We need a four-wheel-drive welding tractor that crawls along a seam on steel plate and weaves a MIG torch as it goes. It's for shipyards and tank shops where the long fillets are still welded by hand. We sell through welding dealers, so their people have to be able to show it, adjust it and repair it with ordinary tools. Plan on 300 a year. It sits in the middle of the market: price matters, but it has to last among spatter, grinding dust and hot plate.

It should travel at anything from 100 to 800 mm/min and pull 220 N, because hoses snag. I want at least 450 N holding it down on 6 mm plate, whether or not there's power, and one hand must be able to release that with no more than 150 N. It has to clear 4 mm of spatter and tacks. Keep it under 400 mm along the seam without the battery, so it fits between frames, and under 11 kg without torch and battery. It should follow a guide strip on the side away from the torch; we'll make the strip to suit you.

The torch and its share of the hose weigh 2.5 kg, and necks run from 16 to 22 mm. The torch must stay insulated from the machine. The weave should reach 25 mm wide at 40 cycles a minute, not counting dwell. Width, speed, centre and the dwell on each side are set from the panel, and the torch must hold still when the power goes. The welder also needs 40 mm of hand adjustment up and down, and 40 mm across. Supply is 24 V from an adapter or a 1 kg pack carried on board, about 40 W in steady running. It has to switch the wire feeder's trigger, and one stop button must halt both the motion and the arc.

# The design

**What the numbers ask for**

Two loads size the carriage. The wheels must push 220 N, and something must press them onto the plate hard enough to do it. With 450 N of hold and 9.5 kg of carriage, the tyres need a friction of 220 / (450 + 93) = 0.41. That is reasonable for silicone on steel, but only if all four wheels drive.

The torch is the third load. Its 25 N can hang about 100 mm to one side of the swing axis when it is angled for a fillet, which asks for 2.5 N m.

**Holding on without power, and letting go by hand**

Ballast for 450 N would weigh 46 kg. An electromagnet drops its hold when the pack runs flat. So I use two neodymium blocks, 60 x 30 x 15, with opposite poles down and a 10 mm steel yoke above them. They stand 10 mm apart, so that the flux goes through the work.

The bottom cover runs 5 mm above the plate and the magnets 7.5 mm. A smaller gap would hold better but catch on tacks. I estimate 500 N on 6.35 mm plate, and 545 N with the tyres pressed in.

Lifting the blocks straight up would take all 545 N. Instead the carrier tilts about a pin 40 mm from the magnets' middle, with the grip 192 mm above that pin: 545 x 40 / 192 = 114 N, plus friction. After 15 degrees a sprung ball drops into a dimple in the yoke and holds the magnets up. Polyurethane pads take the landing.

**One motor for four wheels**

Two motors would need matching and a second bridge. One 24 V worm gearmotor gives 45 mN m x 500 x 0.25 = 5.6 N m, rated 5.5. On a 25 mm wheel radius that is 220 N, with nothing left for losses in gears, chain and tyres. At 3000 / 500 = 6 rpm the 50 mm wheels would run 940 mm/min, more than they need, so the gears trade speed for pull. The worm locks itself, so there is no brake.

Module 1 gears, with 30 teeth on the motor and 34 on the axle, turn the rear axle. They give 220 x 34 / 30 = 249 N before those losses, at 940 x 30 / 34 = 829 mm/min. A 04C chain on two 14-tooth sprockets turns the front one. At the motor's 8 N m current limit the axle gets 8 x 34 / 30 = 9.07 N m. With everything going forward, the chain then carries 9.07 / 0.0143 = 634 N against a breaking load of 3.5 kN. The motor gear runs in two bearings of its own, so the motor's shaft gives torque only.

The axles are C45, 14 mm thick, with 10 mm journals in sealed 6000 bearings. Even 300 N on one wheel, 18 mm outside its bearing, gives 5.4 N m and 55 MPa at the journal, or 110 with a notch factor of 2, where C45 bears about 250 in rotating bending.

**Fitting it between frames**

The magnets take the middle, between the axles. The motor stands upright through the deck into the control box, which takes the rear of the 230 mm deck; the torch column takes the front. Over the guide rollers and battery tabs the carriage is 341 mm long.

The chassis is milled from 6061 plate. Both bearing seats of an axle are bored in line, and its walls close the magnet bay off from chain, gears and electronics, because magnets collect grinding dust. A casting would need tooling that 300 a year hardly repays. The price is several set-ups.

**Swinging the torch instead of sliding it**

A motor-driven cross slide would reverse 80 times a minute on open ways beside the arc. A pendulum needs only one rotating shaft and a lip seal. Its arc lifts the wire tip, but at the lowest setting, with the axis 85 mm above the plate, a 25 mm weave needs 8.5 degrees each way and lifts it by 0.9 mm.

A 25 mm planetary gearmotor drives a 30:1 worm set: 12 mN m x 27 x 0.75 x 30 x 0.45 = 3.3 N m, rated 3.2 against the 2.5 needed. Speed is 5000 / 27 / 30 = 6.2 rpm, or 37 degrees/s, so that weave takes 0.9 s a cycle before reversal time. The worm's 4.6 degree lead angle should hold the torch when power goes. At 8 N m peak the worm's thrust is 8 / 0.012 = 670 N, taken both ways by a double-row bearing with a static rating of 2.6 kN. A stepped flag on the swing shaft passes an inductive sensor, which gives the centre at each start.

**Setting the torch by hand**

Two dovetail slides with M8 screws move 1.25 mm a turn and lock themselves. Each has 50 mm of travel. One cross slider carries both dovetails, so the column stands still. Its upright dovetail is only 35 mm long, and 0.02 mm of play there becomes about 0.1 mm at a wire tip 210 mm away. Brass gibs with four screws each take that play out.

**Keeping welding current out of the carriage**

The fixed jaw is phenolic laminate and carries both the hinge pin and the clamping stud. The stud's hole is blind and leaves 2.8 mm of laminate in front of the steel link. The swinging jaw is 7075, because its waist is thin. A brass shield covers the torch side of the wheels.

**Following the strip**

Each of two arms carries a block with four ball-bearing rollers. The rows stand 14 mm apart face to face, so the strip should be just under that. Slotted posts set the height, and changed over they reach down to a low rail.

**Box, cable and supply**

The box is 1.5 mm sheet, bent and welded, with all its sockets in the wall away from the arc. Six knobs on its panel set the travel speed and the weave's width, speed, centre and two dwells. Two tabs on the back carry the pack. One seven-core cable serves the swing motor, its encoder and the home sensor, and loops freely enough to follow both slides. The stop button cuts the supply of both motors and the arc relay directly. Rated currents are 0.9 and 0.4 A: 31 W, plus about 3 W for the electronics.

**Building and repairing it**

Axles, gear, sprockets, chain and wheels go on first, while the chassis is open, then the bench-built travel drive on its dowels. The magnet carrier hangs under the deck and goes on with it. Box, slides, oscillator and torch holder follow. Chain tension is set from outside, with the shield off. The swing motor and its flange lift off after four screws, as its shaft simply slides out of the worm. To take them right away, the sensor's lead, which passes through the flange, is unsoldered at the can's socket.

**Check against the brief**

- Travel 100 to 800 mm/min: 829 at the motor's rated speed, under 4 % to spare. Top speed on pressed tyres and smooth running at 100 to be tested.
- Pull 220 N: 249 N at the motor's rating, before losses in gears, chain and tyres, where equal gears would give just 220. The motor's 8 N m limit gives 9.07 / 0.025 = 363 N for short snags. To be tested, as is grip on dirty plate.
- Hold 450 N on 6 mm plate: estimated near 500, to be tested.
- Release within 150 N: 114 N plus friction, to be tested.
- Clearance 4 mm: 5 mm, less what the tyres press in; to be tested under load.
- Length 400 mm: met, 341.
- Mass 11 kg: estimated 9.5, to be weighed.
- Torch 2.5 kg: the swing drive gives 3.2 N m against 2.5; jaws and slides under that load to be tested. Necks of 16 to 22 mm and insulation: to be tested.
- Weave 25 mm at 40 a minute: met on speed, 0.9 s against 1.5 s a cycle; reversals to be tested. Holding without power: expected of the worm, as its efficiency is under 50 %; to be tested.
- Height adjustment 40 mm: met, 50.
- Cross adjustment 40 mm: met at full weave, 46. The slide moves 50 mm, but an upright 22 mm torch weaving 25 mm meets the shield before the inner end. With the oscillator's bracket near the middle of its slots, that would leave some 31 mm. So the bracket is set 15 mm further out, for 31 + 15 = 46 mm; the slides carry the torch on a longer arm for it, which their load test has to include.
- Steady 40 W: met, about 34; both motors at their current limits take 53 W for moments.
- Strip, weave settings, battery mount, feeder trigger and stop: provided, to be tested.
- Spatter and dust: to be tested.
- Hot plate: not shown. The magnets are rated to 120 °C, but lose about 0.12 % of their flux a degree, and the pull goes with its square, so 43 degrees of warming takes 500 N down to 450. How warm they get has to be measured; any warmer, and the blocks must be larger.
- Ordinary tools: the screws take hex keys, screwdrivers and spanners, but pressed bearings need a puller; a trial repair is still to be done.
- Cost: not costed; parts and set-ups have to be priced for 300 a year before release.

Some weak spots are still open. The swinging jaw's nut is for fingers, not pliers; the waist's strength has to be worked out, and the waist thickened if pliers can break it. A magnet handle that is let fly leaves little margin at its foot. That one can't stay, as a breaking handle can hurt someone, and a safe release is so far missed: the upright must be thicker there, by an amount that repeated releases from full tilt have to settle, and the tilting plate must make room for it. The model below still has the thin upright, and it can't be released before that is changed. The motor can has only 1 mm of wall outside its thread; if a knock can crack that, it must be thicker, with the flange's screws further out. The gears' keyways have square corners, and must get the radii of DIN 6885. With the magnets up, the locked wheels still have to be slid or lifted into line; the buyer has yet to say whether that will do, or the axle gear needs a clutch.

design.py (build123d, millimetres) builds the pieces and their assembly, and ends with product, the parts list, where each made piece names the folder of its shop programs. Its other words: bodies: what moves as one, the first standing still; joins: how the copies of a body hold; joints: a tree, each at 0 in the pose drawn; stops: copies that meet at the end of a range; couples: gears, screws, belts and cables; followers: pushed along until they touch; rolls: how it runs on the floor; cables: drawn only; order: each copy with the way it comes from, and how far; show: about six seconds of the product at work; along: threaded on before the wire is fixed; carries: the load of its use; yearly: how many are made in a year; spec: the ratings, loads, sizes and flows of such a product; drives: what moves each axis; tools: tool points with their payload. Part 1 of 3:

FILE: design.py
"""Magnetic four-wheel welding carriage with a pendulum oscillator.

x runs across the travel toward the torch, y along it toward the control box, z up from the work.
"""

from math import acos, asin, atan, cos, degrees, hypot, pi, radians, sin, tan

from build123d import *


UP, DOWN, RIGHT, LEFT, BACK, FRONT = (0, 0, 1), (0, 0, -1), (1, 0, 0), (-1, 0, 0), (0, 1, 0), (0, -1, 0)
BOTH = (-1, 1)
ON, UNDER = (Align.CENTER, Align.CENTER, Align.MIN), (Align.CENTER, Align.CENTER, Align.MAX)

# ISO metric threads: pitch, clearance hole, counterbore, cap head, key
PITCH = {2.5: 0.45, 3: 0.5, 4: 0.7, 5: 0.8, 6: 1, 8: 1.25, 10: 1.5, 12: 1.75}
CLEAR = {2.5: 2.9, 3: 3.4, 4: 4.5, 5: 5.5, 6: 6.6, 8: 8.5, 10: 10.5}
COUNTERBORE = {3: 6.2, 4: 7.5, 5: 9.5}
CAP_HEAD = {3: 5.5, 4: 7, 5: 8.5, 8: 13}
HEX_KEY = {3: 2.5, 4: 3, 5: 4, 8: 6}
drill_point = 140
sunk = 0.1  # countersunk heads lie this far under the face
slip, bonded, run = 0.02, 0.04, 0.05  # off the shaft: keyed or piloted seat, bonded seat, running fit
bearing_fit = 0.01  # k6 journals and H7 seats: one ring of a bearing is tight, the other slides
lead_in, end_float = 0.5, 0.1

# Bearings, all with rubber seals: bore, outside, width
AXLE_BEARING, GEAR_BEARING, FRONT_BEARING, REAR_BEARING = (10, 26, 8), (15, 24, 5), (15, 24, 5), (10, 22, 6)
TOP_BEARING, FOOT_BEARING, ROLLER = (8, 22, 11), (5, 13, 4), (5, 13, 4)

# Chassis and deck. Walls shut the magnet bay off from the chain, the gears and the box
clearance, bottom_t, bottom_lip = 5, 1, 17
deck_w, deck_l, deck_t, deck_z = 142, 230, 8, 62
chassis_z0, chassis_z1 = clearance + bottom_t, deck_z - deck_t
chassis_w, side_wall, end_wall, chassis_r = 90, 8, 10, 10.5
wall_in, wall_out = chassis_w / 2 - side_wall, chassis_w / 2
bay_x, bay_w, bay_r, bulge_l = (-67.5, 22.5), 79.5, 4.5, 92
ledge_w, ledge_z, bulkhead_y, partition_t = 6.75, 17.5, (-49, 46), 4
torch_notch_x, torch_notch_l = 40, 68
lug_notch, lug_notch_z = (-30, 19, 37), 29  # inner end, front edge, rear edge; floor
DECK_SCREWS = [(sx * 41, sy * 100) for sx in BOTH for sy in BOTH] + [(0, sy * (deck_l - end_wall) / 2) for sy in BOTH]
bottom_screw_x, bottom_screw_z = 18, 13

# Travel drive
wheel_d, wheel_w, wheel_x, rim_d, dish_d, dish_depth, boss_d = 50, 20, 49, 42, 32, 6, 14.5
axle_y, axle_z, axle_d, axle_end, axle_thread = 72.4, wheel_d / 2, 14, 62.5, 12
chain_pitch, sprocket_teeth, chain_span, chain_x = 6.35, 14, 23, 32  # ISO 606 04C
sprocket_r = chain_pitch / 2 / sin(pi / sprocket_teeth)
chain_slack = chain_span * chain_pitch - 2 * axle_y  # in each run; the tensioner takes both up in the lower one
chain_phase = degrees(asin(chain_slack / 2 / sprocket_r))
chain_slope = degrees(acos(1 - 2 * chain_slack / ((chain_span - 1) * chain_pitch)))
chain_r, chain_lift = sprocket_r * cos(radians(chain_phase)), (chain_span - 1) / 2 * chain_pitch * sin(radians(chain_slope))
roller_d, plate_h, sprocket_od, sprocket_t, sprocket_hub_l = 3.3, 5.8, 31.2, 2.8, 9
shoe_w, shoe_l, shoe_screw_z = 10, 30, 47.5
tensioner_l, tensioner_h, tensioner_r, tensioner_crown, take_up = 24, 11, 25, 5, 7  # takes up 0.9 % of wear
tensioner_z = axle_z - chain_r + chain_lift - plate_h / 2 - tensioner_crown
gear_m, motor_gear_teeth, axle_gear_teeth, gear_w, gear_hub_l, backlash = 1, 30, 34, 10, 8, 0.08
gear_ratio = axle_gear_teeth / motor_gear_teeth
hub_d, hub_fillet = 21, 0.8
HUB_KEY, WHEEL_KEY, MOTOR_KEY = (4, 12, 2.5, 1.8), (3, 10, 1.8, 1.4), (3, 16, 1.8, 1.4)  # DIN 6885: width, length, depth in shaft, depth in hub
hub_key_x, wheel_key_x = 27.5, 55
retainer_t, retainer_d, retainer_hole, retainer_pitch, retainer_angle = 3, 32, 19, 36, 30
motor_x, motor_z, motor_opening_x = -9, axle_z + gear_m * (motor_gear_teeth + axle_gear_teeth) / 2, (-44.4, 27)

# Gear housing, measured from the motor's face. The motor gear runs in two bearings of its own, so the motor's shaft gives torque only
motor_shaft_d, motor_shaft_l, motor_key_z, motor_boss = 8, 22, 12.5, (14, 2)
MOTOR_HOLES = [(s * 14, y) for s in BOTH for y in (-14, 28)]  # 58 x 40 worm gearmotor face
motor_plate_t, motor_plate_y, motor_spigot, motor_head = 6, (-20, 34), 2.5, (8, 2.5)
stub_z, gear_collar, gear_relief_d, chamber_d = 3, (17.5, 1), 20, 36
stub_l = GEAR_BEARING[2] + gear_collar[1]
motor_gear_l, gear_x = gear_w + 2 * stub_l, motor_x - stub_z - stub_l
housing_w, housing_y, housing_end, housing_foot, housing_foot_t, housing_head = 42, (-14.5, 22), 26.4, 35, 7, 1
HOUSING_SCREWS = [(s * 15, 16) for s in BOTH]
seat_x, seat_screw_pitch, dowel_pitch, dowel_d, dowel_l = -40.5, 14, 30, 4, 12
DOWELS, SEAT_SCREWS = ([(seat_x, axle_y + s * pitch / 2) for s in BOTH] for pitch in (dowel_pitch, seat_screw_pitch))
motor_opening = (*motor_opening_x, *(axle_y + s * (housing_w / 2 + 0.7) for s in BOTH))  # the drive lifts out through the box

# Magnet carrier
# The two blocks have opposite poles down and stand apart, so that their flux goes through the work
# They hold 500 N on 6.35 plate, with the yoke's ears on two pads. 120 N at the grip tilts them up
# Fully up they pull 130 N, or 4.5 N m, and the detent holds them there with about 8 N m
pivot_x, pin_d, pin_hole, pin_l, stop_pin_arm, release_angle, overrun = -59, 6, 6.03, 75, 30, 15, 0.9
magnet_size, MAGNET_X, magnet_screw_pitch, magnet_gap = (30, 60, 15), (-39, 1), 34, 1.5
magnet_z = chassis_z0 + magnet_gap
yoke_x, yoke_w, yoke_t, yoke_z, ear_x, ear_span = (-61.5, 18), 62, 10, magnet_z + magnet_size[2], -4, 78
frame_t, frame_wall, frame_play, FRAME_SCREWS = 6, 2, 0.3, [(-58, s * 20) for s in BOTH]
tilt_y, tilt_t, tilt_x, YOKE_SCREWS = (-29.5, 36), 10, (-65, -16), [(x, s * 8) for x in (-42, -22) for s in BOTH]
pivot_z, tilt_mid = yoke_z + yoke_t + tilt_t / 2, sum(tilt_y) / 2
lug_x, lug_y0, lug_z = (-70, -31), 20, 61
cheek_t, cheek_x, cheek_z0, cheek_gap = 6, (tilt_x[0], -6), 29, 0.2
CHEEK_HOLES = (-53, -21, -10)
cheek_ys = (tilt_y[0] - cheek_gap - cheek_t / 2, tilt_y[1] + cheek_gap + cheek_t / 2)
CHEEK_SCREWS = [(x, cheek_ys[0]) for x in CHEEK_HOLES[:2]] + [(x, cheek_ys[1]) for x in CHEEK_HOLES[1:]]
buffer_at, buffer_d, buffer_h = (-3, 23.5), 10, 6
pad_size = (yoke_x[1] - ear_x, 6, yoke_z - ledge_z)
dimple_x, dimple_d, plunger_d, plunger_l, ball_d, ball_stroke, plunger_gap = 10, 6.8, 12, 22, 8, 2.5, 0.3
dimple_z, ball_ramp = 4.5, 1.2
pivot = Vector(pivot_x, 0, pivot_z)
detent_at = pivot + (Vector(dimple_x, tilt_mid - ear_span / 2 - plunger_gap, yoke_z + dimple_z) - pivot).rotate(Axis.Y, -release_angle)

# Handle and hose support
upright_w, upright_t, upright_x, upright_y, upright_knee = 19, 6, -48, 29.5, 62
upright_foot_w, UPRIGHT_SCREWS = 26, ((-41.5, 45.5), (-54.5, 55.5))
grip_x, grip_z, grip_l, grip_d = -21, 230, 82, (21, 23.5)
lever_z = 183
lever_x = upright_x + (grip_x - upright_x) * (lever_z - upright_knee) / (grip_z - upright_knee)
bar_w, bar_t, long_bar, long_bar_out, long_bar_angle = 18, 5, 162, 70, 23.5
short_bar, short_bar_angle, bar_land = 70, 73, 16
elbow = (lever_x + long_bar_out * cos(radians(long_bar_angle)), lever_z + long_bar_out * sin(radians(long_bar_angle)))
hook_at = (elbow[0] + short_bar * cos(radians(short_bar_angle)), elbow[1] + short_bar * sin(radians(short_bar_angle)))
hook_d, hook_thread, hook_shank, hook_neck_r, hook_neck_angle, hook_run, hook_r, hook_sweep, hook_tail = 5.4, 14, 18, 8, 55, 4, 11.7, 220, 8
lever_angles, lever_room = (235, 180), 20  # set so, the two levers meet at this distance

# Spatter shield
shield_t, shield_gap, shield_z, shield_screw_y, flap_l, flap_z, flap_reach = 2, 3, (8, 64), 70, 62, 50, 17
shield_x, shield_screw_z, relief_w = deck_w / 2 + shield_gap, deck_z - deck_t / 2, 3

# Control box; the panel's places are measured from the middle of the box
box_w, box_l, box_h, box_rim, box_t, box_x, box_y = 150, 104, 114, 11, 1.5, -6, 89
panel_t, film_t, panel_lug, panel_lug_t, panel_screw_in = 1.5, 0.5, 10, 3, 4
panel_z = deck_z + box_h
PANEL_SCREWS = [(sx * (box_w / 2 - box_t - panel_screw_in), sy * (box_l / 2 - box_t - panel_screw_in)) for sx in BOTH for sy in BOTH]
BOX_SCREWS = [(sx * 54, y) for sx in BOTH for y in (52, 90)]  # clear of the main board
knob_row, display_row, lower_display_row, lower_knob_row, switch_row = 10.5, 33, -13.5, -35.5, -24.5
KNOB_COLUMNS = (-55.5, -25.5, 0, 25.5, 55.5)
POTS = [(x, knob_row) for x in KNOB_COLUMNS] + [(-54, lower_knob_row)]
DISPLAYS = [(x, display_row, 2) for x in KNOB_COLUMNS if x] + [(-53.5, lower_display_row, 3), (KNOB_COLUMNS[1], lower_display_row, 1)]
TOGGLES = [(-2, switch_row), (17.5, switch_row)]
BUTTONS = [(KNOB_COLUMNS[1], lower_knob_row), (38.5, switch_row + 1), (58, switch_row + 1)]
digit_w, digit_h, display_t, pot_h, pot_hole, switch_hole, toggle_throw = 7.5, 14, 8.2, 6.8, 7.3, 12.3, 12
board_t, pot_lugs, pot_lug_hole = 1.6, 9.6, 2
display_board_z = panel_z - panel_t - pot_h - board_t
DISPLAY_BOARD = [(-66.5, -39), (-63, -42), (-37, -42), (-37, -24), (-12, -24), (-12, -10), (66.5, -10), (66.5, 39), (63, 42), (-63, 42), (-66.5, 39)]
main_board, main_board_y, standoff_h = (124, 42), 28, 8
MAIN_BOARD_HOLES = [(k * (main_board[0] / 2 - 4.5), s * (main_board[1] / 2 - 4.5)) for k in (-1, 0, 1) for s in BOTH]
HEADERS = dict(supply=(-47, -15), stop=(-35, -15), swing=(-17, -15), travel=(15, -15), switches=(34, -15), arc=(47.5, -15), display=(20, 14.5))
ribbon_header = (0, 35)  # under the display board
socket_hole, fuse_hole, rocker_hole = 16.3, 12.3, (19.3, 13)  # GX16 sockets
swing_socket = (18, 88)  # along the box, above the deck
supply_socket, fuse_at, rocker_at, arc_socket = (-30, 24), (-5, 24), (-18, 52), (18, 52)  # all in the wall away from the torch
tab_w, tab_t, tab_out, tab_leg, tab_lip, tab_x, tab_z, TAB_HOLES = 21.5, 3, 33, 33, 16, 29.5, 87, (-13, -24)

# Cross slide: the two channels face each other across a gap
column_x, slide_y, slide_gap, cross_z = -14, -108.25, 1.5, 146
COLUMN = dict(w=60, t=27, l=85, half=16, r=4, screw=4, holes=[(s * 25, -d) for s in BOTH for d in (7.5, 21.5)], gibs=4, gib_pitch=17)
BEAM = dict(w=44, t=23, l=130, half=10.5, r=1, screw=3, holes=[(s * 17.5, -d) for s in BOTH for d in (4.5, 18.5)], gibs=4, gib_pitch=28)
dovetail_h, dovetail_angle, trough_w, trough_h, gib_w, gib_screw_depth = 8, 60, 17, 16, 3, 5
flank = 1 / tan(radians(dovetail_angle))
way_gap, gib_gap, slide_play, crown_edge = 0.3, 0.2, 0.02, 0.5
crown_depth = dovetail_h - slide_play  # the gib draws each dovetail's crown onto the channel's floor, with the nut in line with its screw
cap_t, end_plate_t, screw_depth, screw_d, screw_l, collar_d, collar_t, thrust_t = 11, 3, 8, 8, 67, 12, 3, 1
nut_d, nut_l, rib_w, knob_pin_z, knob_bore = 12, 16, 16, 5, 16
knob_z = cap_t + thrust_t + end_float
stroke, height_left, beam_end = 50, 1, 52
foot_t, foot_w, foot_y1 = 10, 44, -43
FOOT_SCREWS = [(s * 8, y) for y in (-52, -98) for s in BOTH]
column_y, column_z = slide_y - slide_gap / 2, deck_z + foot_t
beam_y = slide_y + slide_gap / 2
slider_top = column_z + COLUMN["l"] - height_left - cross_z
slider_l = (BEAM["l"] - stroke, COLUMN["l"] - stroke)
lateral_left = beam_end - column_x - slider_l[0] / 2
star_d, star_hub_d, star_hub_h, star_h, star_cap_d = 38, 20, 13, 26, 13

# Oscillator bracket
bracket_t, bracket_r, bracket_h, bracket_z, bracket_x = 4, 4, 44, 144, (-55, 78.5, 100)  # set out in its slots, so that a weaving torch clears the shield
bracket_y = beam_y + BEAM["t"]
bracket_slot, bracket_rows, bracket_screws_x = (-43, 45), (137, 155), (-26.5, 1.5)
CASE_SCREWS = [(94, z) for z in (129, 143)]

# Oscillator, measured from the swing axis at the case's front face
swing_x, swing_y, swing_z = 120.5, -80, 134
case_x, case_l, case_z = (-35.5, 23.5), 41, (-20, 27)
worm_m, wheel_teeth, worm_d, worm_l, worm_backlash, worm_wheel_d, worm_wheel_w, worm_hub_l = 0.8, 30, 10, 18, 0.05, 26.4, 8, 7
lead_angle, worm_lead = degrees(atan(worm_m / worm_d)), pi * worm_m
worm_x, worm_y = -(worm_d + wheel_teeth * worm_m) / 2, -case_l / 2
worm_room_d, wheel_room_d, wheel_room_y, seal_d, seal_w, front_bearing_y = 18, 27, -10.5, 21, 3, -5
# The top bearing, a double-row one, takes the worm's thrust both ways; the foot journal slides in its bearing
worm_foot_z, worm_float, worm_neck_d, top_bearing_z, worm_top_z, worm_bore_l = -16, 0.3, 7.5, 13, 29, 11
SHIM, WORM_WASHER, WORM_NUT = (18, 22, 0.2), (8.1, 12, 0.5), (8, 13, 4)  # each shim is picked to take the end play out of its shaft
swing_shaft_d, wheel_seat_d, shaft_collar_d, shaft_out, shaft_step, swing_key = 12, 14, 17.5, 23, 5, (4, 10, 2.5, 1.8)
# The step in the shaft's flag passes under the home sensor when the torch is at centre, so the sensor also tells on which side it stands
flag_d, flag_y, flag_floor, sensor_at, sensor_z, sensor_d, sensor_l = 24, -11, 8.8, (-3.5, -13.5), 12.3, 4, 12
lid_d, lid_t, lid_spigot, lid_pcd, LID_ANGLES = 40, 3, 8, 33, (60, 180, 300)
flange_w, flange_t, flange_r, FLANGE_HOLES = 35, 3, 4, [(sx * 11, sy * 16.5) for sx in BOTH for sy in BOTH]
motor_seat, lead_r, lead_way, lead_hole, lead_d = 5.5, 13.5, 27, 3.5, 1.5  # the sensor's lead goes up beside the motor
can_d, can_bore, can_l, can_top, can_thread, can_pitch, boss_h = 32, 29, 69, 4, 30, 1, 8
swing_motor_d, swing_motor_l, swing_motor_shaft, swing_motor_flat, swing_motor_holes = 25, 54, 4, 1.5, 17
socket_pcd, SOCKET_ANGLES = 24, (55, 175, 295)  # flanged GX16
swing_limit = 18  # 10 of weave on 8 of centre shift

# Shaft clamp, link and jaws
clamp_x, clamp_z, clamp_w, slit_w, pinch_z, LINK_SCREWS = (-22.5, 8.5), (-14, 22), 17.5, 2, 13.5, (4.5, -7)
clamp_y = swing_y + shaft_out - clamp_w / 2
belly_x, belly_z, belly_r = 11, 5.5, 6.5  # the wall beside the bore swells below the pinch screw's washer
link_t, link_l, link_h = 5, 60, 14
jaw_pin_at, jaw_pin_d, tongue_hole, jaw_h, tongue_h, tongue_r = (121, -35.5), 4, 4.1, 24, 16, 4
jaw_face, jaw_back, stud_in, JAW_SCREWS = -6.5, 7, 10, (6, 22)
jaw_end, stud_y = 38.5, 32
jaw_root = swing_x + clamp_x[0] - jaw_pin_at[0]
jaw_r, jaw_open, stud_l = 2.6, 37, 60  # the notches' corners are round

# Guides. As set, the rollers straddle an upright web; with the posts changed over, pointing down, they straddle a rail 10 to 20 high
arm_w, arm_h, arm_l, arm_z, tenon_w, tenon_l = 15, 12, 229, 38, 8, 3
arm_y, ARM_ENDS = (deck_l + arm_w) / 2, (-162, -182)
holder_size, holder_x, HOLDER_HOLES = (45, 22.5, 31), 41.5, [(sx * 16.5, sz * 10.2) for sx in BOTH for sz in BOTH]
post_w, post_t, post_top, post_lug, post_slot, post_knee = 21, 10, 28, 13, (14, 21), 9
block_l, block_w, block_t, block_notch, block_r = 80, 45, 10, 19.5, 5
shim_t = 0.5
roller_z = -block_t / 2 - shim_t - ROLLER[2]
ROLLERS = [(x, y) for x in (-18, -45) for y in (block_notch - 5, block_notch - block_w + 5)]


# Features that recur


def place(point, way=UP, toward=None):
    """A location at the point with its z along the way, and its x toward the second direction."""
    return Location(Plane(point, x_dir=toward or (BACK if way[0] else RIGHT), z_dir=way))


def places(points, way=UP):
    return [place(point, way) for point in points]


def polar(r, angle):
    return r * cos(radians(angle)), r * sin(radians(angle))


def lifted(z):
    return Plane.XY.offset(z)


class Block(BasePartObject):
    """A box between two values of x, of y and of z."""

    def __init__(self, xs, ys, zs, mode=Mode.ADD):
        spans = [sorted(span) for span in (xs, ys, zs)]
        super().__init__(Solid.make_box(*(b - a for a, b in spans), Plane([a for a, _ in spans])), mode=mode)


class Turned(BasePartObject):
    """An outline of (radius, z) corners, revolved about z."""

    def __init__(self, corners, mode=Mode.ADD):
        outline = Wire.make_polygon([(r, 0, z) for r, z in corners])
        super().__init__(Solid.revolve(Face(outline), 360, Axis.Z), mode=mode)


def point_depth(d):
    return d / 2 / tan(radians(drill_point / 2))


class Drilled(Turned):
    """A hole below the face: blind ones end in the drill's point."""

    def __init__(self, d, depth, blind=False):
        super().__init__([(0, 0), (d / 2, 0), (d / 2, -depth), (0, -depth - blind * point_depth(d))], Mode.SUBTRACT)


class Seat(Turned):
    """A fitted bore below the face, with a lead-in at its mouth, and at its far end too if it is open there."""

    def __init__(self, d, depth, open_end=False):
        far = [(d / 2, lead_in - depth), (d / 2 + lead_in, -depth)] if open_end else [(d / 2, -depth)]
        super().__init__([(0, 0), (d / 2 + lead_in, 0), (d / 2, -lead_in), *far, (0, -depth)], Mode.SUBTRACT)


def housing(bearing):
    return bearing[1] + bearing_fit


class Tapped(Turned):
    """A blind tapped hole, drilled some pitches deeper than its thread."""

    def __init__(self, d, depth, pitches=3):
        core, drilled = round(d - PITCH[d] + 0.01, 1), depth + pitches * PITCH[d]
        super().__init__([(0, 0), (d / 2, 0), (d / 2, -depth), (core / 2, -depth), (core / 2, -drilled), (0, -drilled - point_depth(core))], Mode.SUBTRACT)


class Countersunk(Turned):
    """A clearance hole for an ISO 10642 head."""

    def __init__(self, d, depth, under=sunk):
        mouth, r = 1.12 * d + under, CLEAR[d] / 2
        super().__init__([(0, 0), (mouth, 0), (r, r - mouth), (r, -depth), (0, -depth)], Mode.SUBTRACT)


class Counterbored(Turned):
    """A clearance hole for an ISO 4762 head."""

    def __init__(self, d, head_depth, depth):
        big, r = COUNTERBORE[d] / 2, CLEAR[d] / 2
        super().__init__([(0, 0), (big, 0), (big, -head_depth), (r, -head_depth), (r, -depth), (0, -depth)], Mode.SUBTRACT)


def corners_at(sketch, *points):
    return [v for v in sketch.vertices() if any(hypot(v.X - x, v.Y - y) < 0.01 for x, y in points)]


def keyseat(key, shaft_d, z):
    """A DIN 6885 form A seat in a shaft along z, on its +x side."""
    width, length, depth, _ = key
    with BuildPart() as seat:
        with BuildSketch(Plane((shaft_d / 2 - depth, 0, z), x_dir=UP, z_dir=RIGHT)):
            SlotOverall(length, width)
        extrude(amount=width)
    return seat.part


def keyway(key, bore_d, zs):
    Block((0, bore_d / 2 + key[3]), (-key[0] / 2, key[0] / 2), zs, Mode.SUBTRACT)


def half_tooth(module, teeth, backlash, radius):
    """Half the angle that a 20 degree involute tooth takes at that radius."""
    r = module * teeth / 2
    unwound = lambda at: tan(acos(min(r * cos(radians(20)) / at, 1))) - acos(min(r * cos(radians(20)) / at, 1))
    return degrees(pi / 2 / teeth - backlash / 2 / r + unwound(r) - unwound(radius))


def involute(module, teeth, backlash):
    """The face of a spur gear with a tooth on +x."""
    r = module * teeth / 2
    base, tip, root = r * cos(radians(20)), r + module, r - 1.25 * module
    half = lambda radius: half_tooth(module, teeth, backlash, radius)
    radii = (base, (2 * base + tip) / 3, tip)
    with BuildSketch() as face:
        with BuildLine():
            for k in range(teeth):
                at, step = 360 * k / teeth, 360 / teeth
                for side in BOTH:
                    Line(polar(root, at + side * half(base)), polar(base, at + side * half(base)))
                    ThreePointArc(*(polar(radius, at + side * half(radius)) for radius in radii))
                ThreePointArc(*(polar(tip, at + side * half(tip)) for side in (-1, 0, 1)))
                ThreePointArc(polar(root, at + half(base)), polar(root, at + step / 2), polar(root, at + step - half(base)))
        make_face()
    return face.sketch


def bent_section(corners, t, r):
    """Sheet of thickness t along a centre line with square corners, bent to the inside radius r."""
    with BuildSketch() as section:
        with BuildLine():
            middle = FilletPolyline(*corners, radius=r + t / 2)
        add(Face(Wire(middle.edges()).offset_2d(t / 2)))
        for end, inner in ((corners[0], corners[1]), (corners[-1], corners[-2])):
            out = (Vector(end) - Vector(inner)).normalized()
            with Locations(Vector(end) + out * t):
                Rectangle(2 * t, 2 * t, mode=Mode.SUBTRACT)
    return section.sketch


# Chassis and travel drive


chain_slot_x = (bay_x[1] + partition_t, wall_in)
dowel_seat = (dowel_d - 0.02, 8)


def make_chassis():
    neck = deck_l / 2 - end_wall
    with BuildPart() as chassis:
        with BuildSketch(lifted(chassis_z0)) as plan:
            Rectangle(chassis_w, deck_l)
            Rectangle(deck_w / 2, bulge_l, align=(Align.MAX, Align.CENTER))
            with GridLocations(0, deck_l - end_wall, 1, 2):
                Rectangle(deck_w, end_wall)
            fillet(corners_at(plan, *[(sx * wall_out, sy * neck) for sx in BOTH for sy in BOTH]), chassis_r)
            fillet(corners_at(plan, *[(-wall_out, s * bulge_l / 2) for s in BOTH]), bay_r)
            for s, y in zip(BOTH, bulkhead_y):
                with Locations((0, (y + s * neck) / 2)):
                    RectangleRounded(2 * wall_in, neck - s * y, chassis_r, mode=Mode.SUBTRACT)
            with Locations((sum(chain_slot_x) / 2, 0)):
                Rectangle(chain_slot_x[1] - chain_slot_x[0], 2 * axle_y, mode=Mode.SUBTRACT)
        extrude(amount=chassis_z1 - chassis_z0)
        chamfer([e for e in chassis.edges().filter_by(Axis.X).group_by(Axis.Z)[0] if abs(e.center().Y) > deck_l / 2 - 0.1], bottom_t)
        for width, floor in ((bay_w, ledge_z), (bay_w - 2 * ledge_w, chassis_z0)):
            with BuildSketch(lifted(floor)), Locations((sum(bay_x) / 2, tilt_mid)):
                RectangleRounded(bay_x[1] - bay_x[0], width, bay_r)
            extrude(amount=chassis_z1 - floor, mode=Mode.SUBTRACT)
        Block((-deck_w / 2, bay_x[0]), lug_notch[1:], (lug_notch_z, chassis_z1), Mode.SUBTRACT)
        with Locations(*places([(wall_out, s * axle_y, axle_z) for s in BOTH], RIGHT)):
            Seat(housing(AXLE_BEARING), chassis_w, True)
            with PolarLocations(retainer_pitch / 2, 2, retainer_angle):
                Drilled(3, chassis_w)
        with Locations(place((wall_out, 0, shoe_screw_z), RIGHT)):
            Drilled(CLEAR[4], side_wall)
        with BuildSketch(Plane.YZ.offset(wall_in)), Locations((0, tensioner_z + take_up / 2)):
            SlotCenterToCenter(take_up, CLEAR[5], rotation=90)
        extrude(amount=side_wall, mode=Mode.SUBTRACT)
        with Locations(*[(x, y, chassis_z1) for x, y in DECK_SCREWS + SEAT_SCREWS]):
            Tapped(4, 10)
        with Locations(*[(x, y, chassis_z1) for x, y in DOWELS]):
            Drilled(*dowel_seat, blind=True)
        with Locations(place((detent_at.X, -deck_l / 2, detent_at.Z), FRONT)):
            Drilled(plunger_d, deck_l / 2)  # the detent is set through the end wall
        for s in BOTH:
            with Locations(*places([(-s * holder_x + x, s * deck_l / 2, arm_z + z) for x, z in HOLDER_HOLES], (0, s, 0))):
                Drilled(4, end_wall + 1)
            with Locations(*places([(sx * bottom_screw_x, s * deck_l / 2, bottom_screw_z) for sx in BOTH], (0, s, 0))):
                Drilled(3, end_wall + 1)
    return chassis.part


opening_r = 1


def motor_window(x=0, y=0):
    x0, x1, y0, y1 = motor_opening
    with BuildSketch() as window:
        with Locations(((x0 + x1) / 2 - x, (y0 + y1) / 2 - y)):
            RectangleRounded(x1 - x0, y1 - y0, opening_r)
    return window.sketch


def deck_plan():
    with BuildSketch() as plan:
        RectangleRounded(deck_w, deck_l, 2)
        with Locations((torch_notch_x, 0)):
            Rectangle(deck_w, torch_notch_l, align=(Align.MIN, Align.CENTER), mode=Mode.SUBTRACT)
        with Locations(lug_notch[:2]):
            Rectangle(deck_w, lug_notch[2] - lug_notch[1], align=(Align.MAX, Align.MIN), mode=Mode.SUBTRACT)
        fillet(corners_at(plan, *[(deck_w / 2, s * torch_notch_l / 2) for s in BOTH]), 2)
        add(motor_window(), mode=Mode.SUBTRACT)
    return plan.sketch


def make_deck():
    with BuildPart() as deck:
        extrude(deck_plan(), deck_t)
        with Locations(*[(x, y, deck_t) for x, y in (*DECK_SCREWS, *CHEEK_SCREWS, buffer_at)]):
            Countersunk(4, deck_t)
        with Locations(*[(column_x + x, y, deck_t) for x, y in FOOT_SCREWS]):
            Drilled(5, deck_t)
        with Locations(*[(x, y, deck_t) for x, y in BOX_SCREWS]):
            Drilled(4, deck_t)
        with Locations(*places([(deck_w / 2, s * shield_screw_y, deck_t / 2) for s in BOTH], RIGHT)):
            Tapped(5, 12)
    return deck.part


BOTTOM_LINE = [(s * (deck_l + bottom_t) / 2, z) for s, z in ((-1, bottom_lip - clearance), (-1, bottom_t / 2), (1, bottom_t / 2), (1, bottom_lip - clearance))]


def make_bottom_cover():
    with BuildPart() as cover:
        extrude(Plane.YZ * bent_section(BOTTOM_LINE, bottom_t, bottom_t), wall_out, both=True)
        Block((-deck_w / 2, 0), (-bulge_l / 2, bulge_l / 2), (0, bottom_t))
        with Locations(*places([(s * bottom_screw_x, deck_l / 2 + bottom_t, bottom_screw_z - clearance) for s in BOTH], BACK)):
            Drilled(CLEAR[3], deck_l + 2 * bottom_t)
    return cover.part


def make_bearing_retainer():
    with BuildPart() as retainer:
        with BuildSketch():
            Circle(retainer_d / 2)
            SlotCenterToCenter(retainer_pitch, 12)
            Circle(retainer_hole / 2, mode=Mode.SUBTRACT)
        extrude(amount=retainer_t)
        with Locations((0, 0, retainer_t)), GridLocations(retainer_pitch, 0, 2, 1):
            Countersunk(3, retainer_t)
    return retainer.part


def stepped(*steps):
    """The outline from a shaft's end: (diameter, from z, to z) for each step, each with its lead-in at "from"."""
    corners = []
    for d, start, end in steps:
        way = 1 if end > start else -1
        corners += [(d / 2 - lead_in, start), (d / 2, start + way * lead_in), (d / 2, end)]
    return corners


shoulder_x, journal_end = wall_in - end_float, wall_out + 0.5
AXLE_END = [*stepped((AXLE_BEARING[0] - slip, axle_end, journal_end)), (AXLE_BEARING[0] / 2 + bearing_fit / 2, journal_end - 0.2), (AXLE_BEARING[0] / 2 + bearing_fit / 2, shoulder_x), *stepped((axle_d - slip, shoulder_x, 0))]


def make_axle():
    with BuildPart() as axle:
        Turned([(0, axle_end), *AXLE_END[:-1], *[(r, -z) for r, z in AXLE_END[-2::-1]], (0, -axle_end)])
        with Locations(place((0, 0, axle_end)), place((0, 0, -axle_end), DOWN)):
            Tapped(4, axle_thread)
        for s in BOTH:
            add(keyseat(HUB_KEY, axle_d, s * hub_key_x), mode=Mode.SUBTRACT)
            add(keyseat(WHEEL_KEY, AXLE_BEARING[0], s * wheel_key_x), mode=Mode.SUBTRACT)
    return axle.part


boss_l = wheel_x - shoulder_x - AXLE_BEARING[2]


def make_wheel_hub():
    with BuildPart() as hub:
        with Locations((0, 0, -boss_l)):
            Cylinder(boss_d / 2, boss_l, align=ON)
        Cylinder(rim_d / 2, wheel_w, align=ON)
        with Locations((0, 0, wheel_w)):
            Drilled(dish_d, dish_depth)
        with Locations(place((0, 0, -boss_l), DOWN)):
            Seat(AXLE_BEARING[0], wheel_w + boss_l)
        keyway(WHEEL_KEY, AXLE_BEARING[0], (-boss_l, wheel_w))
    return hub.part


def make_tyre():
    with BuildPart() as tyre:
        Cylinder(wheel_d / 2, wheel_w, align=ON)
        fillet(tyre.edges().filter_by(GeomType.CIRCLE), 1.5)
        Cylinder(rim_d / 2, wheel_w, align=ON, mode=Mode.SUBTRACT)
    return tyre.part


def hub_bore(key, zs, set_z):
    """The keyed bore of a wheel on a 14 mm shaft, with a set screw a quarter turn from the key."""
    with Locations((0, 0, zs[1])):
        Seat(axle_d, zs[1] - zs[0], True)
    keyway(key, axle_d, zs)
    with Locations(place((0, hub_d / 2, set_z), BACK)):
        Drilled(4, hub_d / 2)


def make_sprocket():
    seat, opening = roller_d / 2 + 0.07, 28
    with BuildPart() as sprocket:
        with BuildSketch():
            Circle(sprocket_od / 2)
            with PolarLocations(sprocket_r, sprocket_teeth, start_angle=90):
                Circle(seat, mode=Mode.SUBTRACT)
                touch, run_out = Vector(polar(seat, 90 + opening)), Vector(polar(4, opening))
                Polygon((touch.X, -touch.Y), ((touch + run_out).X, -(touch + run_out).Y), touch + run_out, touch, align=None, mode=Mode.SUBTRACT)
        extrude(amount=sprocket_t)
        Cylinder(hub_d / 2, sprocket_t + sprocket_hub_l, align=ON)
        hub_bore(HUB_KEY, (0, sprocket_t + sprocket_hub_l), sprocket_t + sprocket_hub_l - 3.5)
    return sprocket.part


gear_l, gear_set_z = gear_w + gear_hub_l, gear_w + gear_hub_l / 2


def make_axle_gear():
    with BuildPart() as gear:
        extrude(involute(gear_m, axle_gear_teeth, backlash), gear_w, dir=UP)
        Cylinder(hub_d / 2, gear_l, align=ON)
        fillet(gear.faces().filter_by(Plane.XY).sort_by(Axis.Z)[1].inner_wires().edges(), hub_fillet)
        hub_bore(HUB_KEY, (0, gear_l), gear_set_z)
    return gear.part


GEAR_STUB = [*stepped((GEAR_BEARING[0] + bearing_fit, 0, GEAR_BEARING[2])), (gear_collar[0] / 2, GEAR_BEARING[2]), (gear_collar[0] / 2, stub_l)]


def make_motor_gear():
    with BuildPart() as gear:
        Turned([(0, 0), *GEAR_STUB, *[(r, motor_gear_l - z) for r, z in GEAR_STUB[::-1]], (0, motor_gear_l)])
        extrude(lifted(stub_l) * involute(gear_m, motor_gear_teeth, backlash), gear_w, dir=UP)
        with Locations((0, 0, motor_gear_l)):
            Seat(motor_shaft_d, motor_gear_l, True)
        keyway(MOTOR_KEY, motor_shaft_d, (0, motor_gear_l))
    return gear.part


def housing_outline(ys):
    with BuildSketch() as outline:
        with Locations((0, sum(ys) / 2)):
            RectangleRounded(housing_w, ys[1] - ys[0], 3)
    return outline.sketch


def make_motor_plate():
    top = motor_plate_t + motor_spigot
    with BuildPart() as plate:
        extrude(housing_outline(motor_plate_y), motor_plate_t)
        Cylinder(chamber_d / 2 - slip / 2, top, align=ON)
        with Locations((0, 0, top)):
            Seat(housing(GEAR_BEARING), top - stub_z + end_float)
            Drilled(gear_relief_d, top - motor_boss[1])
            Drilled(motor_boss[0], top)
        with Locations(*[(x, y, top) for x, y in MOTOR_HOLES]):
            Drilled(motor_head[0], motor_spigot + motor_head[1])
            Drilled(CLEAR[4], top)
        with Locations(*HOUSING_SCREWS):
            Hole(4 / 2)
    return plate.part


housing_seat_y, chamber_end = chassis_z1 - motor_z, stub_z + stub_l + gear_w + 0.5


def make_gear_housing():
    """Its foot stands on the chassis' wall; the chamber is open below, where the axle gear comes in."""
    foot_top = housing_seat_y + housing_foot_t
    with BuildPart() as body:
        extrude(lifted(motor_plate_t) * housing_outline(housing_y), housing_end - motor_plate_t)
        Block((-housing_w / 2, housing_w / 2), (housing_seat_y, foot_top), (housing_end, housing_foot))
        with Locations(place((0, 0, motor_plate_t), DOWN)):
            Seat(chamber_d, chamber_end - motor_plate_t)
            Drilled(gear_relief_d, housing_end + lead_in - motor_plate_t)
        with Locations(place((0, 0, chamber_end), DOWN)):
            Seat(housing(GEAR_BEARING), stub_z + motor_gear_l + end_float - chamber_end)
        with Locations(*[(x, y, housing_end) for x, y in HOUSING_SCREWS]):
            Counterbored(4, housing_head, housing_end)
        for spots, d in ((SEAT_SCREWS, CLEAR[4]), (DOWELS, dowel_d + 0.03)):
            with Locations(*places([(axle_y - y, foot_top, motor_x - x) for x, y in spots], BACK)):
                Drilled(d, housing_foot_t)
    return body.part


def make_chain_shoe():
    low, high = axle_z + chain_r + plate_h / 2 - shoe_screw_z + 0.05, chassis_z1 - shoe_screw_z
    with BuildPart() as shoe:
        with BuildSketch() as side:
            with Locations((0, (low + high) / 2)):
                Rectangle(shoe_l, high - low)
            fillet(side.vertices().group_by(Axis.Y)[0], 5)
        extrude(amount=shoe_w)
        Hole(4 / 2)
    return shoe.part


def make_chain_tensioner():
    with BuildPart() as tensioner:
        with BuildSketch() as side:
            with Locations((0, tensioner_crown)):
                Rectangle(tensioner_l, tensioner_h, align=(Align.CENTER, Align.MAX))
                Circle(tensioner_r, align=(Align.CENTER, Align.MAX), mode=Mode.INTERSECT)
            fillet(side.vertices().filter_by(lambda v: abs(v.X) > 1), 2)
        extrude(amount=shoe_w)
        Hole(5 / 2)
    return tensioner.part


# Magnet carrier and handle, measured from the pivot


groove_w = upright_foot_w + 0.4


def make_tilting_plate():
    (x0, x1), lug = ([x - pivot_x for x in xs] for xs in (tilt_x, lug_x))
    low, groove = -tilt_t / 2, upright_x - pivot_x
    with BuildPart() as plate:
        with BuildSketch(lifted(low)) as plan:
            Polygon((x0, tilt_y[0]), (x1, tilt_y[0]), (x1, tilt_y[1]), (lug[0], tilt_y[1]), (lug[0], lug_y0), (x0, lug_y0), align=None)
            fillet(corners_at(plan, (x0, lug_y0)), 3.2)
        extrude(amount=tilt_t)
        Block(lug, (lug_y0, tilt_y[1]), (low, lug_z - pivot_z))
        Block((groove - groove_w / 2, groove + groove_w / 2), (upright_y, tilt_y[1]), (low, lug_z), Mode.SUBTRACT)
        with Locations(*places([(x, tilt_y[1], 0) for x in (0, stop_pin_arm)], BACK)):
            Drilled(pin_hole, tilt_y[1] - tilt_y[0])
        with Locations(*places([(x - pivot_x, upright_y, z - pivot_z) for x, z in UPRIGHT_SCREWS], BACK)):
            Drilled(4, upright_y - lug_y0)
        with Locations(*[(x - pivot_x, tilt_mid + y, -low) for x, y in YOKE_SCREWS]):
            Countersunk(4, tilt_t)
    return plate.part


MAGNET_SCREWS = [(x, s * magnet_screw_pitch / 2) for x in MAGNET_X for s in BOTH]


def make_yoke():
    """A ramp on its front ear leads the detent's ball to the dimple."""
    with BuildPart() as yoke:
        with BuildSketch() as plan:
            with Locations((yoke_x[1], 0)):
                Rectangle(yoke_x[1] - yoke_x[0], yoke_w, align=(Align.MAX, Align.CENTER))
                Rectangle(yoke_x[1] - ear_x, ear_span, align=(Align.MAX, Align.CENTER))
            fillet(plan.vertices(), 2)
        extrude(amount=yoke_t)
        for spots, d in ((MAGNET_SCREWS + YOKE_SCREWS, 4), (FRAME_SCREWS, 3)):
            with Locations(*spots):
                Hole(d / 2)
        with BuildSketch(Plane.YZ.offset(ear_x)), Locations((-ear_span / 2, yoke_t)):
            Polygon((0, 0), (0, -ball_ramp), (ball_ramp, 0), align=None)
        extrude(amount=yoke_x[1] - ear_x, mode=Mode.SUBTRACT)
        with Locations(place((dimple_x, -ear_span / 2, dimple_z), FRONT)):
            Drilled(dimple_d, 3, blind=True)
    return yoke.part


def make_magnet_frame():
    """Guides each block to its holes and keeps the two apart; the yoke lies on z = 0."""
    pocket = [size + 2 * frame_play for size in magnet_size[:2]]
    with BuildPart() as frame:
        with BuildSketch():
            with Locations((yoke_x[0], 0)):
                RectangleRounded(MAGNET_X[1] + pocket[0] / 2 + frame_wall - yoke_x[0], pocket[1] + 2 * frame_wall, frame_wall, align=(Align.MIN, Align.CENTER))
            with Locations(*[(x, 0) for x in MAGNET_X]):
                Rectangle(*pocket, mode=Mode.SUBTRACT)
        extrude(amount=-frame_t)
        chamfer(frame.faces().sort_by(Axis.Z)[0].inner_wires().edges(), lead_in)
        with Locations(*FRAME_SCREWS):
            Hole(CLEAR[3] / 2)
    return frame.part


def make_cheek():
    top = chassis_z1 - pivot_z
    with BuildPart() as cheek:
        with BuildSketch() as side:
            with Locations((cheek_x[0] - pivot_x, top)):
                Rectangle(cheek_x[1] - cheek_x[0], chassis_z1 - cheek_z0, align=(Align.MIN, Align.MAX))
            fillet(side.vertices().group_by(Axis.Y)[0], 5)
            spare = degrees(0.2 / stop_pin_arm)  # the slot runs on past the pads, and only keeps the magnets off the cover
            SlotArc(CenterArc((0, 0), stop_pin_arm, spare - overrun, release_angle + overrun - 2 * spare, mode=Mode.PRIVATE), pin_d + 0.4, mode=Mode.SUBTRACT)
        extrude(amount=cheek_t / 2, both=True)
        Hole(pin_hole / 2)
        with Locations(*places([(x - pivot_x, top, 0) for x in CHEEK_HOLES], BACK)):
            Tapped(4, 9.5)
    return cheek.part


def tangent(start, centre, r, side):
    """Where a line from the start touches the circle, on its right (1) or left (-1)."""
    out = start - centre
    return centre + out.normalized().rotate(Axis.Z, side * degrees(acos(r / out.length))) * r


def make_upright():
    foot, knee, top = Vector(upright_x - pivot_x, -tilt_t / 2), Vector(upright_x - pivot_x, upright_knee - pivot_z), Vector(grip_x - pivot_x, grip_z - pivot_z)
    with BuildPart() as upright:
        with BuildSketch():
            wide = Vector(upright_foot_w / 2, 0)
            Polygon(foot - wide, foot + wide, knee + wide, *(tangent(knee + wide * s, top, upright_w / 2, s) for s in (1, -1)), knee - wide, align=None)
            with Locations(top):
                Circle(upright_w / 2)
                Circle(CLEAR[10] / 2, mode=Mode.SUBTRACT)
            with Locations((-pin_d / 2, 0)):
                SlotCenterToCenter(pin_d, pin_d + 0.6, mode=Mode.SUBTRACT)  # clears the pivot pin
        extrude(amount=upright_t / 2, both=True)
        with Locations((lever_x - pivot_x, lever_z - pivot_z)):
            Hole(6 / 2)
        with Locations(*places([(x - pivot_x, z - pivot_z, -upright_t / 2) for x, z in UPRIGHT_SCREWS], DOWN)):
            Countersunk(4, upright_t)
    return upright.part


def hose_bar(length):
    """A flat bar with a tapped eye at the origin and a slot toward -x."""
    with BuildPart() as bar:
        with BuildSketch():
            SlotCenterPoint((-length / 2, 0), (0, 0), bar_w)
            SlotCenterPoint((-(length + bar_land) / 2, 0), (-bar_land, 0), CLEAR[6], mode=Mode.SUBTRACT)
        extrude(amount=bar_t)
        Hole(6 / 2)
    return bar.part


def make_long_hose_bar():
    return hose_bar(long_bar)


def make_short_hose_bar():
    return hose_bar(short_bar)


def make_hose_hook():
    with BuildPart() as hook:
        with BuildLine() as path:
            shank = Line((0, 0), (0, -hook_shank))
            neck = JernArc(shank @ 1, shank % 1, hook_neck_r, -hook_neck_angle)
            run_in = PolarLine(neck @ 1, hook_run, direction=neck % 1)
            bow = JernArc(run_in @ 1, run_in % 1, hook_r, hook_sweep)
            PolarLine(bow @ 1, hook_tail, direction=bow % 1)
        with BuildSketch(Plane.XZ):
            Circle(hook_d / 2)
        sweep(path=path.line)
        with Locations(place((0, 0, 0), FRONT)):
            Cylinder(6 / 2, hook_thread, align=ON)
    return hook.part


FLAP_LINE = [(shield_t / 2, shield_z[0]), (shield_t / 2, flap_z - shield_t / 2), (-flap_reach, flap_z - shield_t / 2)]
relief_z = flap_z - 4 * shield_t


def make_shield():
    with BuildPart() as shield:
        with BuildSketch(Plane.YZ):
            with Locations((0, sum(shield_z) / 2)):
                RectangleRounded(deck_l, shield_z[1] - shield_z[0], 4)
            with Locations((0, relief_z)):
                Rectangle(flap_l + 2 * relief_w, shield_z[1], align=(Align.CENTER, Align.MIN), mode=Mode.SUBTRACT)
            with Locations(*[(s * shield_screw_y, shield_screw_z) for s in BOTH]):
                Circle(CLEAR[5] / 2, mode=Mode.SUBTRACT)
        extrude(amount=shield_t)
        extrude(Plane.XZ * bent_section(FLAP_LINE, shield_t, shield_t), flap_l / 2, both=True)
        fillet(shield.edges().filter_by(Axis.Z).group_by(Axis.X)[0], 4)
    return shield.part


# Control box, measured from the middle of its underside

SHELL_LINE = [(sx * (box_w - box_t) / 2, y) for sx, y in ((-1, -box_l / 2), (-1, (box_l - box_t) / 2), (1, (box_l - box_t) / 2), (1, -box_l / 2))]
TRAY_LINE = [(-(box_l - box_t) / 2, box_h - panel_t), (-(box_l - box_t) / 2, box_t / 2), (box_l / 2 - box_t, box_t / 2)]
TAB_LINE = [(tab_t / 2, tab_t - tab_leg), (tab_t / 2, tab_t / 2), (tab_out - tab_t / 2, tab_t / 2), (tab_out - tab_t / 2, tab_lip)]

TAB_SCREWS = [(s * tab_x, tab_z + z) for s in BOTH for z in TAB_HOLES]
clinch_hole, standoff_hole = 5.4, 4.2


def make_box_shell():
    with BuildPart() as shell:
        extrude(bent_section(SHELL_LINE, box_t, box_t), box_h + box_rim, dir=UP)
        for (y, z), d in ((swing_socket, socket_hole), (supply_socket, socket_hole), (arc_socket, socket_hole), (fuse_at, fuse_hole)):
            with Locations(place((-box_w / 2, y, z), LEFT)):
                Drilled(d, box_t)
        with Locations(place((-box_w / 2, *rocker_at), LEFT)):
            Box(*rocker_hole, box_t, align=UNDER, mode=Mode.SUBTRACT)
        with Locations(*places([(x, box_l / 2, z) for x, z in TAB_SCREWS], BACK)):
            Drilled(clinch_hole, box_t)
    return shell.part


def make_box_tray():
    with BuildPart() as tray:
        extrude(Plane.YZ * bent_section(TRAY_LINE, box_t, box_t), box_w / 2 - box_t, both=True)
        fillet(tray.edges().filter_by(Axis.Z).group_by(Axis.Y)[-1], box_t)
        extrude(motor_window(box_x, box_y), box_t, mode=Mode.SUBTRACT)
        with Locations(*[(x - box_x, y - box_y, box_t) for x, y in BOX_SCREWS]):
            Drilled(CLEAR[4], box_t)
        with Locations(*[(x, main_board_y + y, box_t) for x, y in MAIN_BOARD_HOLES]):
            Drilled(standoff_hole, box_t)
    return tray.part


def make_panel_lug():
    with BuildPart() as lug:
        with BuildSketch() as plan:
            with Locations((-panel_screw_in, -panel_screw_in)):
                Rectangle(panel_lug, panel_lug, align=Align.MIN)
            fillet(corners_at(plan, (-panel_screw_in, -panel_screw_in)), box_t)
            fillet(corners_at(plan, (panel_lug - panel_screw_in,) * 2), 5)
        extrude(amount=panel_lug_t)
        Hole(3 / 2)
    return lug.part


panel_gap, film_lap = 0.3, 0.5


def panel_plan():
    with BuildSketch() as plan:
        with Locations((0, -(box_t + panel_gap) / 2)):
            RectangleRounded(box_w - 2 * (box_t + panel_gap), box_l - box_t - panel_gap, 2)
        for spots, d in ((PANEL_SCREWS, CLEAR[3]), (POTS, pot_hole), (TOGGLES + BUTTONS, switch_hole)):
            with Locations(*spots):
                Circle(d / 2, mode=Mode.SUBTRACT)
    return plan.sketch


def make_panel():
    with BuildPart() as panel:
        extrude(panel_plan(), panel_t)
        for x, y, digits in DISPLAYS:
            with Locations((x, y)):
                Box(digits * digit_w + 2 * panel_gap, digit_h + 2 * panel_gap, panel_t, align=ON, mode=Mode.SUBTRACT)
    return panel.part


def make_panel_film():
    """Its adhesive laps onto the displays' faces, and seals the gaps round them."""
    with BuildPart() as film:
        extrude(panel_plan(), film_t)
        for x, y, digits in DISPLAYS:
            with Locations((x, y)):
                Box(digits * digit_w - 2 * film_lap, digit_h - 2 * film_lap, film_t, align=ON, mode=Mode.SUBTRACT)
    return film.part


def make_battery_tab():
    with BuildPart() as tab:
        extrude(Plane.YZ * bent_section(TAB_LINE, tab_t, tab_t), tab_w / 2, both=True)
        ends = tab.edges().filter_by(Axis.Y).group_by(Axis.Z)
        fillet(ends[0] + ends[-1], 2)
        with Locations(*places([(0, tab_t, z) for z in TAB_HOLES], BACK)):
            Drilled(CLEAR[4], tab_t)
    return tab.part


def make_display_board():
    with BuildPart() as board:
        with BuildSketch() as plan:
            Polygon(*DISPLAY_BOARD, align=None)
            fillet(plan.vertices(), 2)
            with Locations(*POTS), GridLocations(pot_lugs, 0, 2, 1):
                Circle(pot_lug_hole / 2, mode=Mode.SUBTRACT)
        extrude(amount=board_t)
    return board.part


def make_main_board():
    with BuildPart() as board:
        with BuildSketch():
            RectangleRounded(*main_board, 2)
            with Locations(*MAIN_BOARD_HOLES):
                Circle(3.2 / 2, mode=Mode.SUBTRACT)
        extrude(amount=board_t)
    return board.part


# Slides: a channel runs along z, its open face at y = 0 and its gib on the -x side


def gib_stations(slide):
    return [slide["l"] / 2 + (k - (slide["gibs"] - 1) / 2) * slide["gib_pitch"] for k in range(slide["gibs"])]


def gib_tip(slide):
    """Where the tip of a gib screw meets the back of the gib."""
    return gib_gap - slide["half"] - (gib_screw_depth + 1.55) * flank


def slide_outline(slide):
    with BuildSketch() as outline:
        RectangleRounded(slide["w"], slide["t"], slide["r"], align=(Align.CENTER, Align.MAX))
    return outline.sketch


def channel(slide, back_holes=()):
    half, length = slide["half"], slide["l"]
    with BuildPart() as body:
        with BuildSketch():
            add(slide_outline(slide))
            Polygon((half, 0), (-half, 0), (-half - dovetail_h * flank, -dovetail_h), (half + dovetail_h * flank, -dovetail_h), align=None, mode=Mode.SUBTRACT)
            Rectangle(trough_w, trough_h, align=(Align.CENTER, Align.MAX), mode=Mode.SUBTRACT)
        extrude(amount=length)
        with Locations(*places([(x, y, length) for x, y in slide["holes"]]), *places([(x, y, 0) for x, y in slide["holes"]], DOWN)):
            Tapped(slide["screw"], 2 * slide["screw"] + 3)
        with Locations(*places([(-slide["w"] / 2, -gib_screw_depth, z) for z in gib_stations(slide)], LEFT)):
            Drilled(4, slide["w"] / 2)
        for x, z in back_holes:
            with Locations(place((x, -slide["t"], z), FRONT)):
                Tapped(5, 9)
    return body.part


def make_column():
    return channel(COLUMN)


def make_beam():
    return channel(BEAM, [(cross_z - z, beam_end - x) for x in bracket_screws_x for z in bracket_rows])


def slide_cap(slide):
    with BuildPart() as cap:
        extrude(slide_outline(slide), cap_t)
        with Locations(*[(x, y, cap_t) for x, y in slide["holes"]]):
            Counterbored(slide["screw"], slide["screw"] + 0.3, cap_t)
        with Locations(place((0, -screw_depth, 0), DOWN)):
            Drilled(collar_d + 0.5, collar_t + thrust_t)
            Drilled(screw_d, cap_t)
    return cap.part


def make_column_cap():
    return slide_cap(COLUMN)


def make_beam_cap():
    return slide_cap(BEAM)


def make_end_plate():
    with BuildPart() as plate:
        extrude(slide_outline(BEAM), end_plate_t)
        with Locations(*BEAM["holes"]):
            Hole(CLEAR[BEAM["screw"]] / 2)
    return plate.part


GIB_SECTION = [(x - depth * flank, -depth) for x, depth in ((gib_w, way_gap), (gib_gap, way_gap), (gib_gap, crown_depth), (gib_w, crown_depth))]
gib_short = 0.4


def gib(slide):
    with BuildPart() as strip:
        with BuildSketch():
            Polygon(*GIB_SECTION, align=None)
        extrude(amount=slide["l"] - gib_short)
    return strip.part


def make_column_gib():
    return gib(COLUMN)


def make_beam_gib():
    return gib(BEAM)


def slider_necks(slide):
    """The dovetail's two flanks where they leave the channel: gib side, plain side."""
    return gib_w - slide["half"] + slide_play, slide["half"] - slide_play


def slider_section(slide):
    """The dovetail and the rib round the lead screw, from the middle of the gap."""
    (left, right), top, edge = slider_necks(slide), -slide_gap / 2, crown_depth - crown_edge
    with BuildSketch() as section:
        with Locations((0, top)):
            Polygon((right + top * flank, -top), (left - top * flank, -top), (left - edge * flank, -edge), (left - edge * flank, -crown_depth),
                    (right + edge * flank, -crown_depth), (right + edge * flank, -edge), align=None)
        with Locations((0, top - crown_depth)):
            Rectangle(rib_w, trough_h - way_gap - crown_depth, align=(Align.CENTER, Align.MAX))
    return section.sketch


NUT_SEATS = [place((0, -slide_gap / 2 - screw_depth, slider_top)), place((-slider_l[0] / 2, slide_gap / 2 + screw_depth, 0), LEFT)]


def make_cross_slider():
    with BuildPart() as slider:
        extrude(lifted(slider_top) * slider_section(COLUMN), slider_l[1], dir=DOWN)
        extrude(Plane.XY.location * place((-slider_l[0] / 2, 0, 0), LEFT, DOWN) * slider_section(BEAM), slider_l[0], dir=RIGHT)
        for seat, length in zip(NUT_SEATS, slider_l[::-1]):
            with Locations(seat):
                Seat(nut_d, nut_l)
                Drilled(screw_d + 1, length)
    return slider.part


NUT_OUTLINE = [*stepped((nut_d - bonded, -nut_l, 0))]


def make_slide_nut():
    with BuildPart() as nut:
        Turned([(screw_d / 2, -nut_l), *NUT_OUTLINE, (screw_d / 2, 0)])
    return nut.part


screw_top, relief_d, relief_l = knob_z + knob_bore - 0.6, 6.2, 3


def make_lead_screw():
    with BuildPart() as screw:
        Turned([(0, -screw_l), (relief_d / 2, -screw_l), (screw_d / 2, 1 - screw_l), (screw_d / 2, -relief_l), (relief_d / 2, -relief_l), (relief_d / 2, 0), (collar_d / 2, 0),
                (collar_d / 2, collar_t), *stepped((screw_d - run, screw_top, collar_t))[::-1], (0, screw_top)])
        with Locations(place((screw_d / 2, 0, knob_z + knob_pin_z), RIGHT)):
            Drilled(3, screw_d)
    return screw.part


def make_column_foot():
    with BuildPart() as foot:
        with BuildSketch() as plan:
            add(slide_outline(COLUMN))
            with Locations((0, -1)):
                Rectangle(foot_w, foot_y1 - column_y + 1, align=(Align.CENTER, Align.MIN))
            fillet(corners_at(plan, *[(s * foot_w / 2, 0) for s in BOTH]), 3.5)
        extrude(amount=foot_t)
        with Locations(*[(x, y - column_y, foot_t) for x, y in FOOT_SCREWS[:2]]):
            Drilled(CLEAR[5], foot_t)
        with Locations(*[(x, y - column_y, foot_t) for x, y in FOOT_SCREWS[2:]]):
            Counterbored(5, 5.5, foot_t)
        with Locations(*places([(x, y, 0) for x, y in COLUMN["holes"]], DOWN)):
            Counterbored(4, 4.3, foot_t)
    return foot.part


# Oscillator

bracket_drop = swing_y - case_l - bracket_y - bracket_t / 2
BRACKET_LINE = [(bracket_x[0], bracket_t / 2), (bracket_x[1], bracket_t / 2), (bracket_x[1], bracket_drop), (bracket_x[2], bracket_drop)]


def make_oscillator_bracket():
    with BuildPart() as bracket:
        extrude(bent_section(BRACKET_LINE, bracket_t, bracket_r), bracket_h / 2, both=True)
        ends = bracket.edges().filter_by(Axis.Y).group_by(Axis.X)
        fillet(ends[0] + ends[-1], 4)
        with BuildSketch(Plane.XZ):
            with Locations(*[(sum(bracket_slot) / 2, z - bracket_z) for z in bracket_rows]):
                SlotCenterToCenter(bracket_slot[1] - bracket_slot[0], CLEAR[5])
        extrude(amount=-bracket_t, mode=Mode.SUBTRACT)
        with Locations(*places([(x, bracket_drop - bracket_t / 2, z - bracket_z) for x, z in CASE_SCREWS], FRONT)):
            Drilled(CLEAR[5], bracket_t)
    return bracket.part


foot_seat, sensor_hole = FOOT_BEARING[1] - bearing_fit, sensor_d + 0.1


def make_worm_case():
    top = case_z[1]
    with BuildPart() as case:
        Block(case_x, (0, -case_l), case_z)
        with Locations(place((0, -case_l, 0), FRONT)):
            Seat(wheel_room_d, case_l + wheel_room_y)
        with Locations(place((0, wheel_room_y, 0), FRONT)):
            Seat(housing(FRONT_BEARING), front_bearing_y - wheel_room_y)
        with Locations(place((0, 0, 0), BACK)):
            Seat(seal_d, -front_bearing_y)
        with Locations((worm_x, worm_y, top)):
            Seat(housing(TOP_BEARING), top - top_bearing_z)
            Drilled(worm_room_d, top - worm_foot_z - FOOT_BEARING[2] - 1, blind=True)
            Drilled(foot_seat, top - worm_foot_z)
            Drilled(9, top - worm_foot_z + 1)
            with Locations(*FLANGE_HOLES):
                Tapped(4, 8.5)
        with Locations((*sensor_at, top)):
            Drilled(sensor_hole, top)
        with Locations(*places([(x, -case_l, z) for x, z in (polar(lid_pcd / 2, a) for a in LID_ANGLES)], FRONT)):
            Tapped(3, 6.5)
        with Locations(*places([(x - swing_x, -case_l, z - swing_z) for x, z in CASE_SCREWS], FRONT)):
            Tapped(5, 9)
    return case.part


LID_OUTLINE = [*stepped((wheel_room_d - slip, lid_spigot, 0)), (lid_d / 2, 0), (lid_d / 2, -lid_t)]
lid_floor = lid_spigot - REAR_BEARING[2] - SHIM[2]
LID_POCKET = [(housing(REAR_BEARING) / 2 + lead_in, lid_spigot), (housing(REAR_BEARING) / 2, lid_spigot - lead_in), (housing(REAR_BEARING) / 2, lid_floor), (SHIM[0] / 2, lid_floor), (SHIM[0] / 2, lid_floor - 1)]


def make_case_lid():
    with BuildPart() as lid:
        Turned([*LID_OUTLINE, (0, -lid_t), (0, LID_POCKET[-1][1]), *LID_POCKET[::-1]])
        with Locations(*[(x, -z) for x, z in (polar(lid_pcd / 2, a) for a in LID_ANGLES)]):
            Hole(CLEAR[3] / 2)
    return lid.part


collar_y, shaft_tail_y = front_bearing_y - FRONT_BEARING[2], lid_spigot - case_l
worm_wheel_y = worm_y + worm_wheel_w / 2
swing_key_y = worm_wheel_y - (worm_wheel_w + worm_hub_l) / 2
SHAFT_FRONT = stepped((swing_shaft_d - slip, shaft_out, shaft_step), (FRONT_BEARING[0] + bearing_fit, shaft_step, collar_y)) + [(shaft_collar_d / 2, collar_y), (shaft_collar_d / 2, flag_y), (flag_d / 2, flag_y)]
SHAFT_REAR = stepped((REAR_BEARING[0] + bearing_fit, shaft_tail_y - REAR_BEARING[2], shaft_tail_y), (wheel_seat_d - slip, shaft_tail_y, worm_wheel_y)) + [(flag_d / 2, worm_wheel_y)]


def make_swing_shaft():
    with BuildPart() as shaft:
        Turned([(0, SHAFT_FRONT[0][1]), *SHAFT_FRONT, *SHAFT_REAR[::-1], (0, SHAFT_REAR[0][1])])
        add(keyseat(swing_key, wheel_seat_d, swing_key_y), mode=Mode.SUBTRACT)
        Block((flag_floor, flag_d), (sensor_at[0], flag_d), (flag_y, worm_wheel_y), Mode.SUBTRACT)
    return shaft.part


boss_relief, motor_pilot, head_room = 2, 7, 7
flange_spigot, flange_recess = case_z[1] - top_bearing_z - TOP_BEARING[2] - SHIM[2], motor_seat - flange_t
FLANGE_SPIGOT = stepped((TOP_BEARING[1] - slip, -flange_spigot, 0))
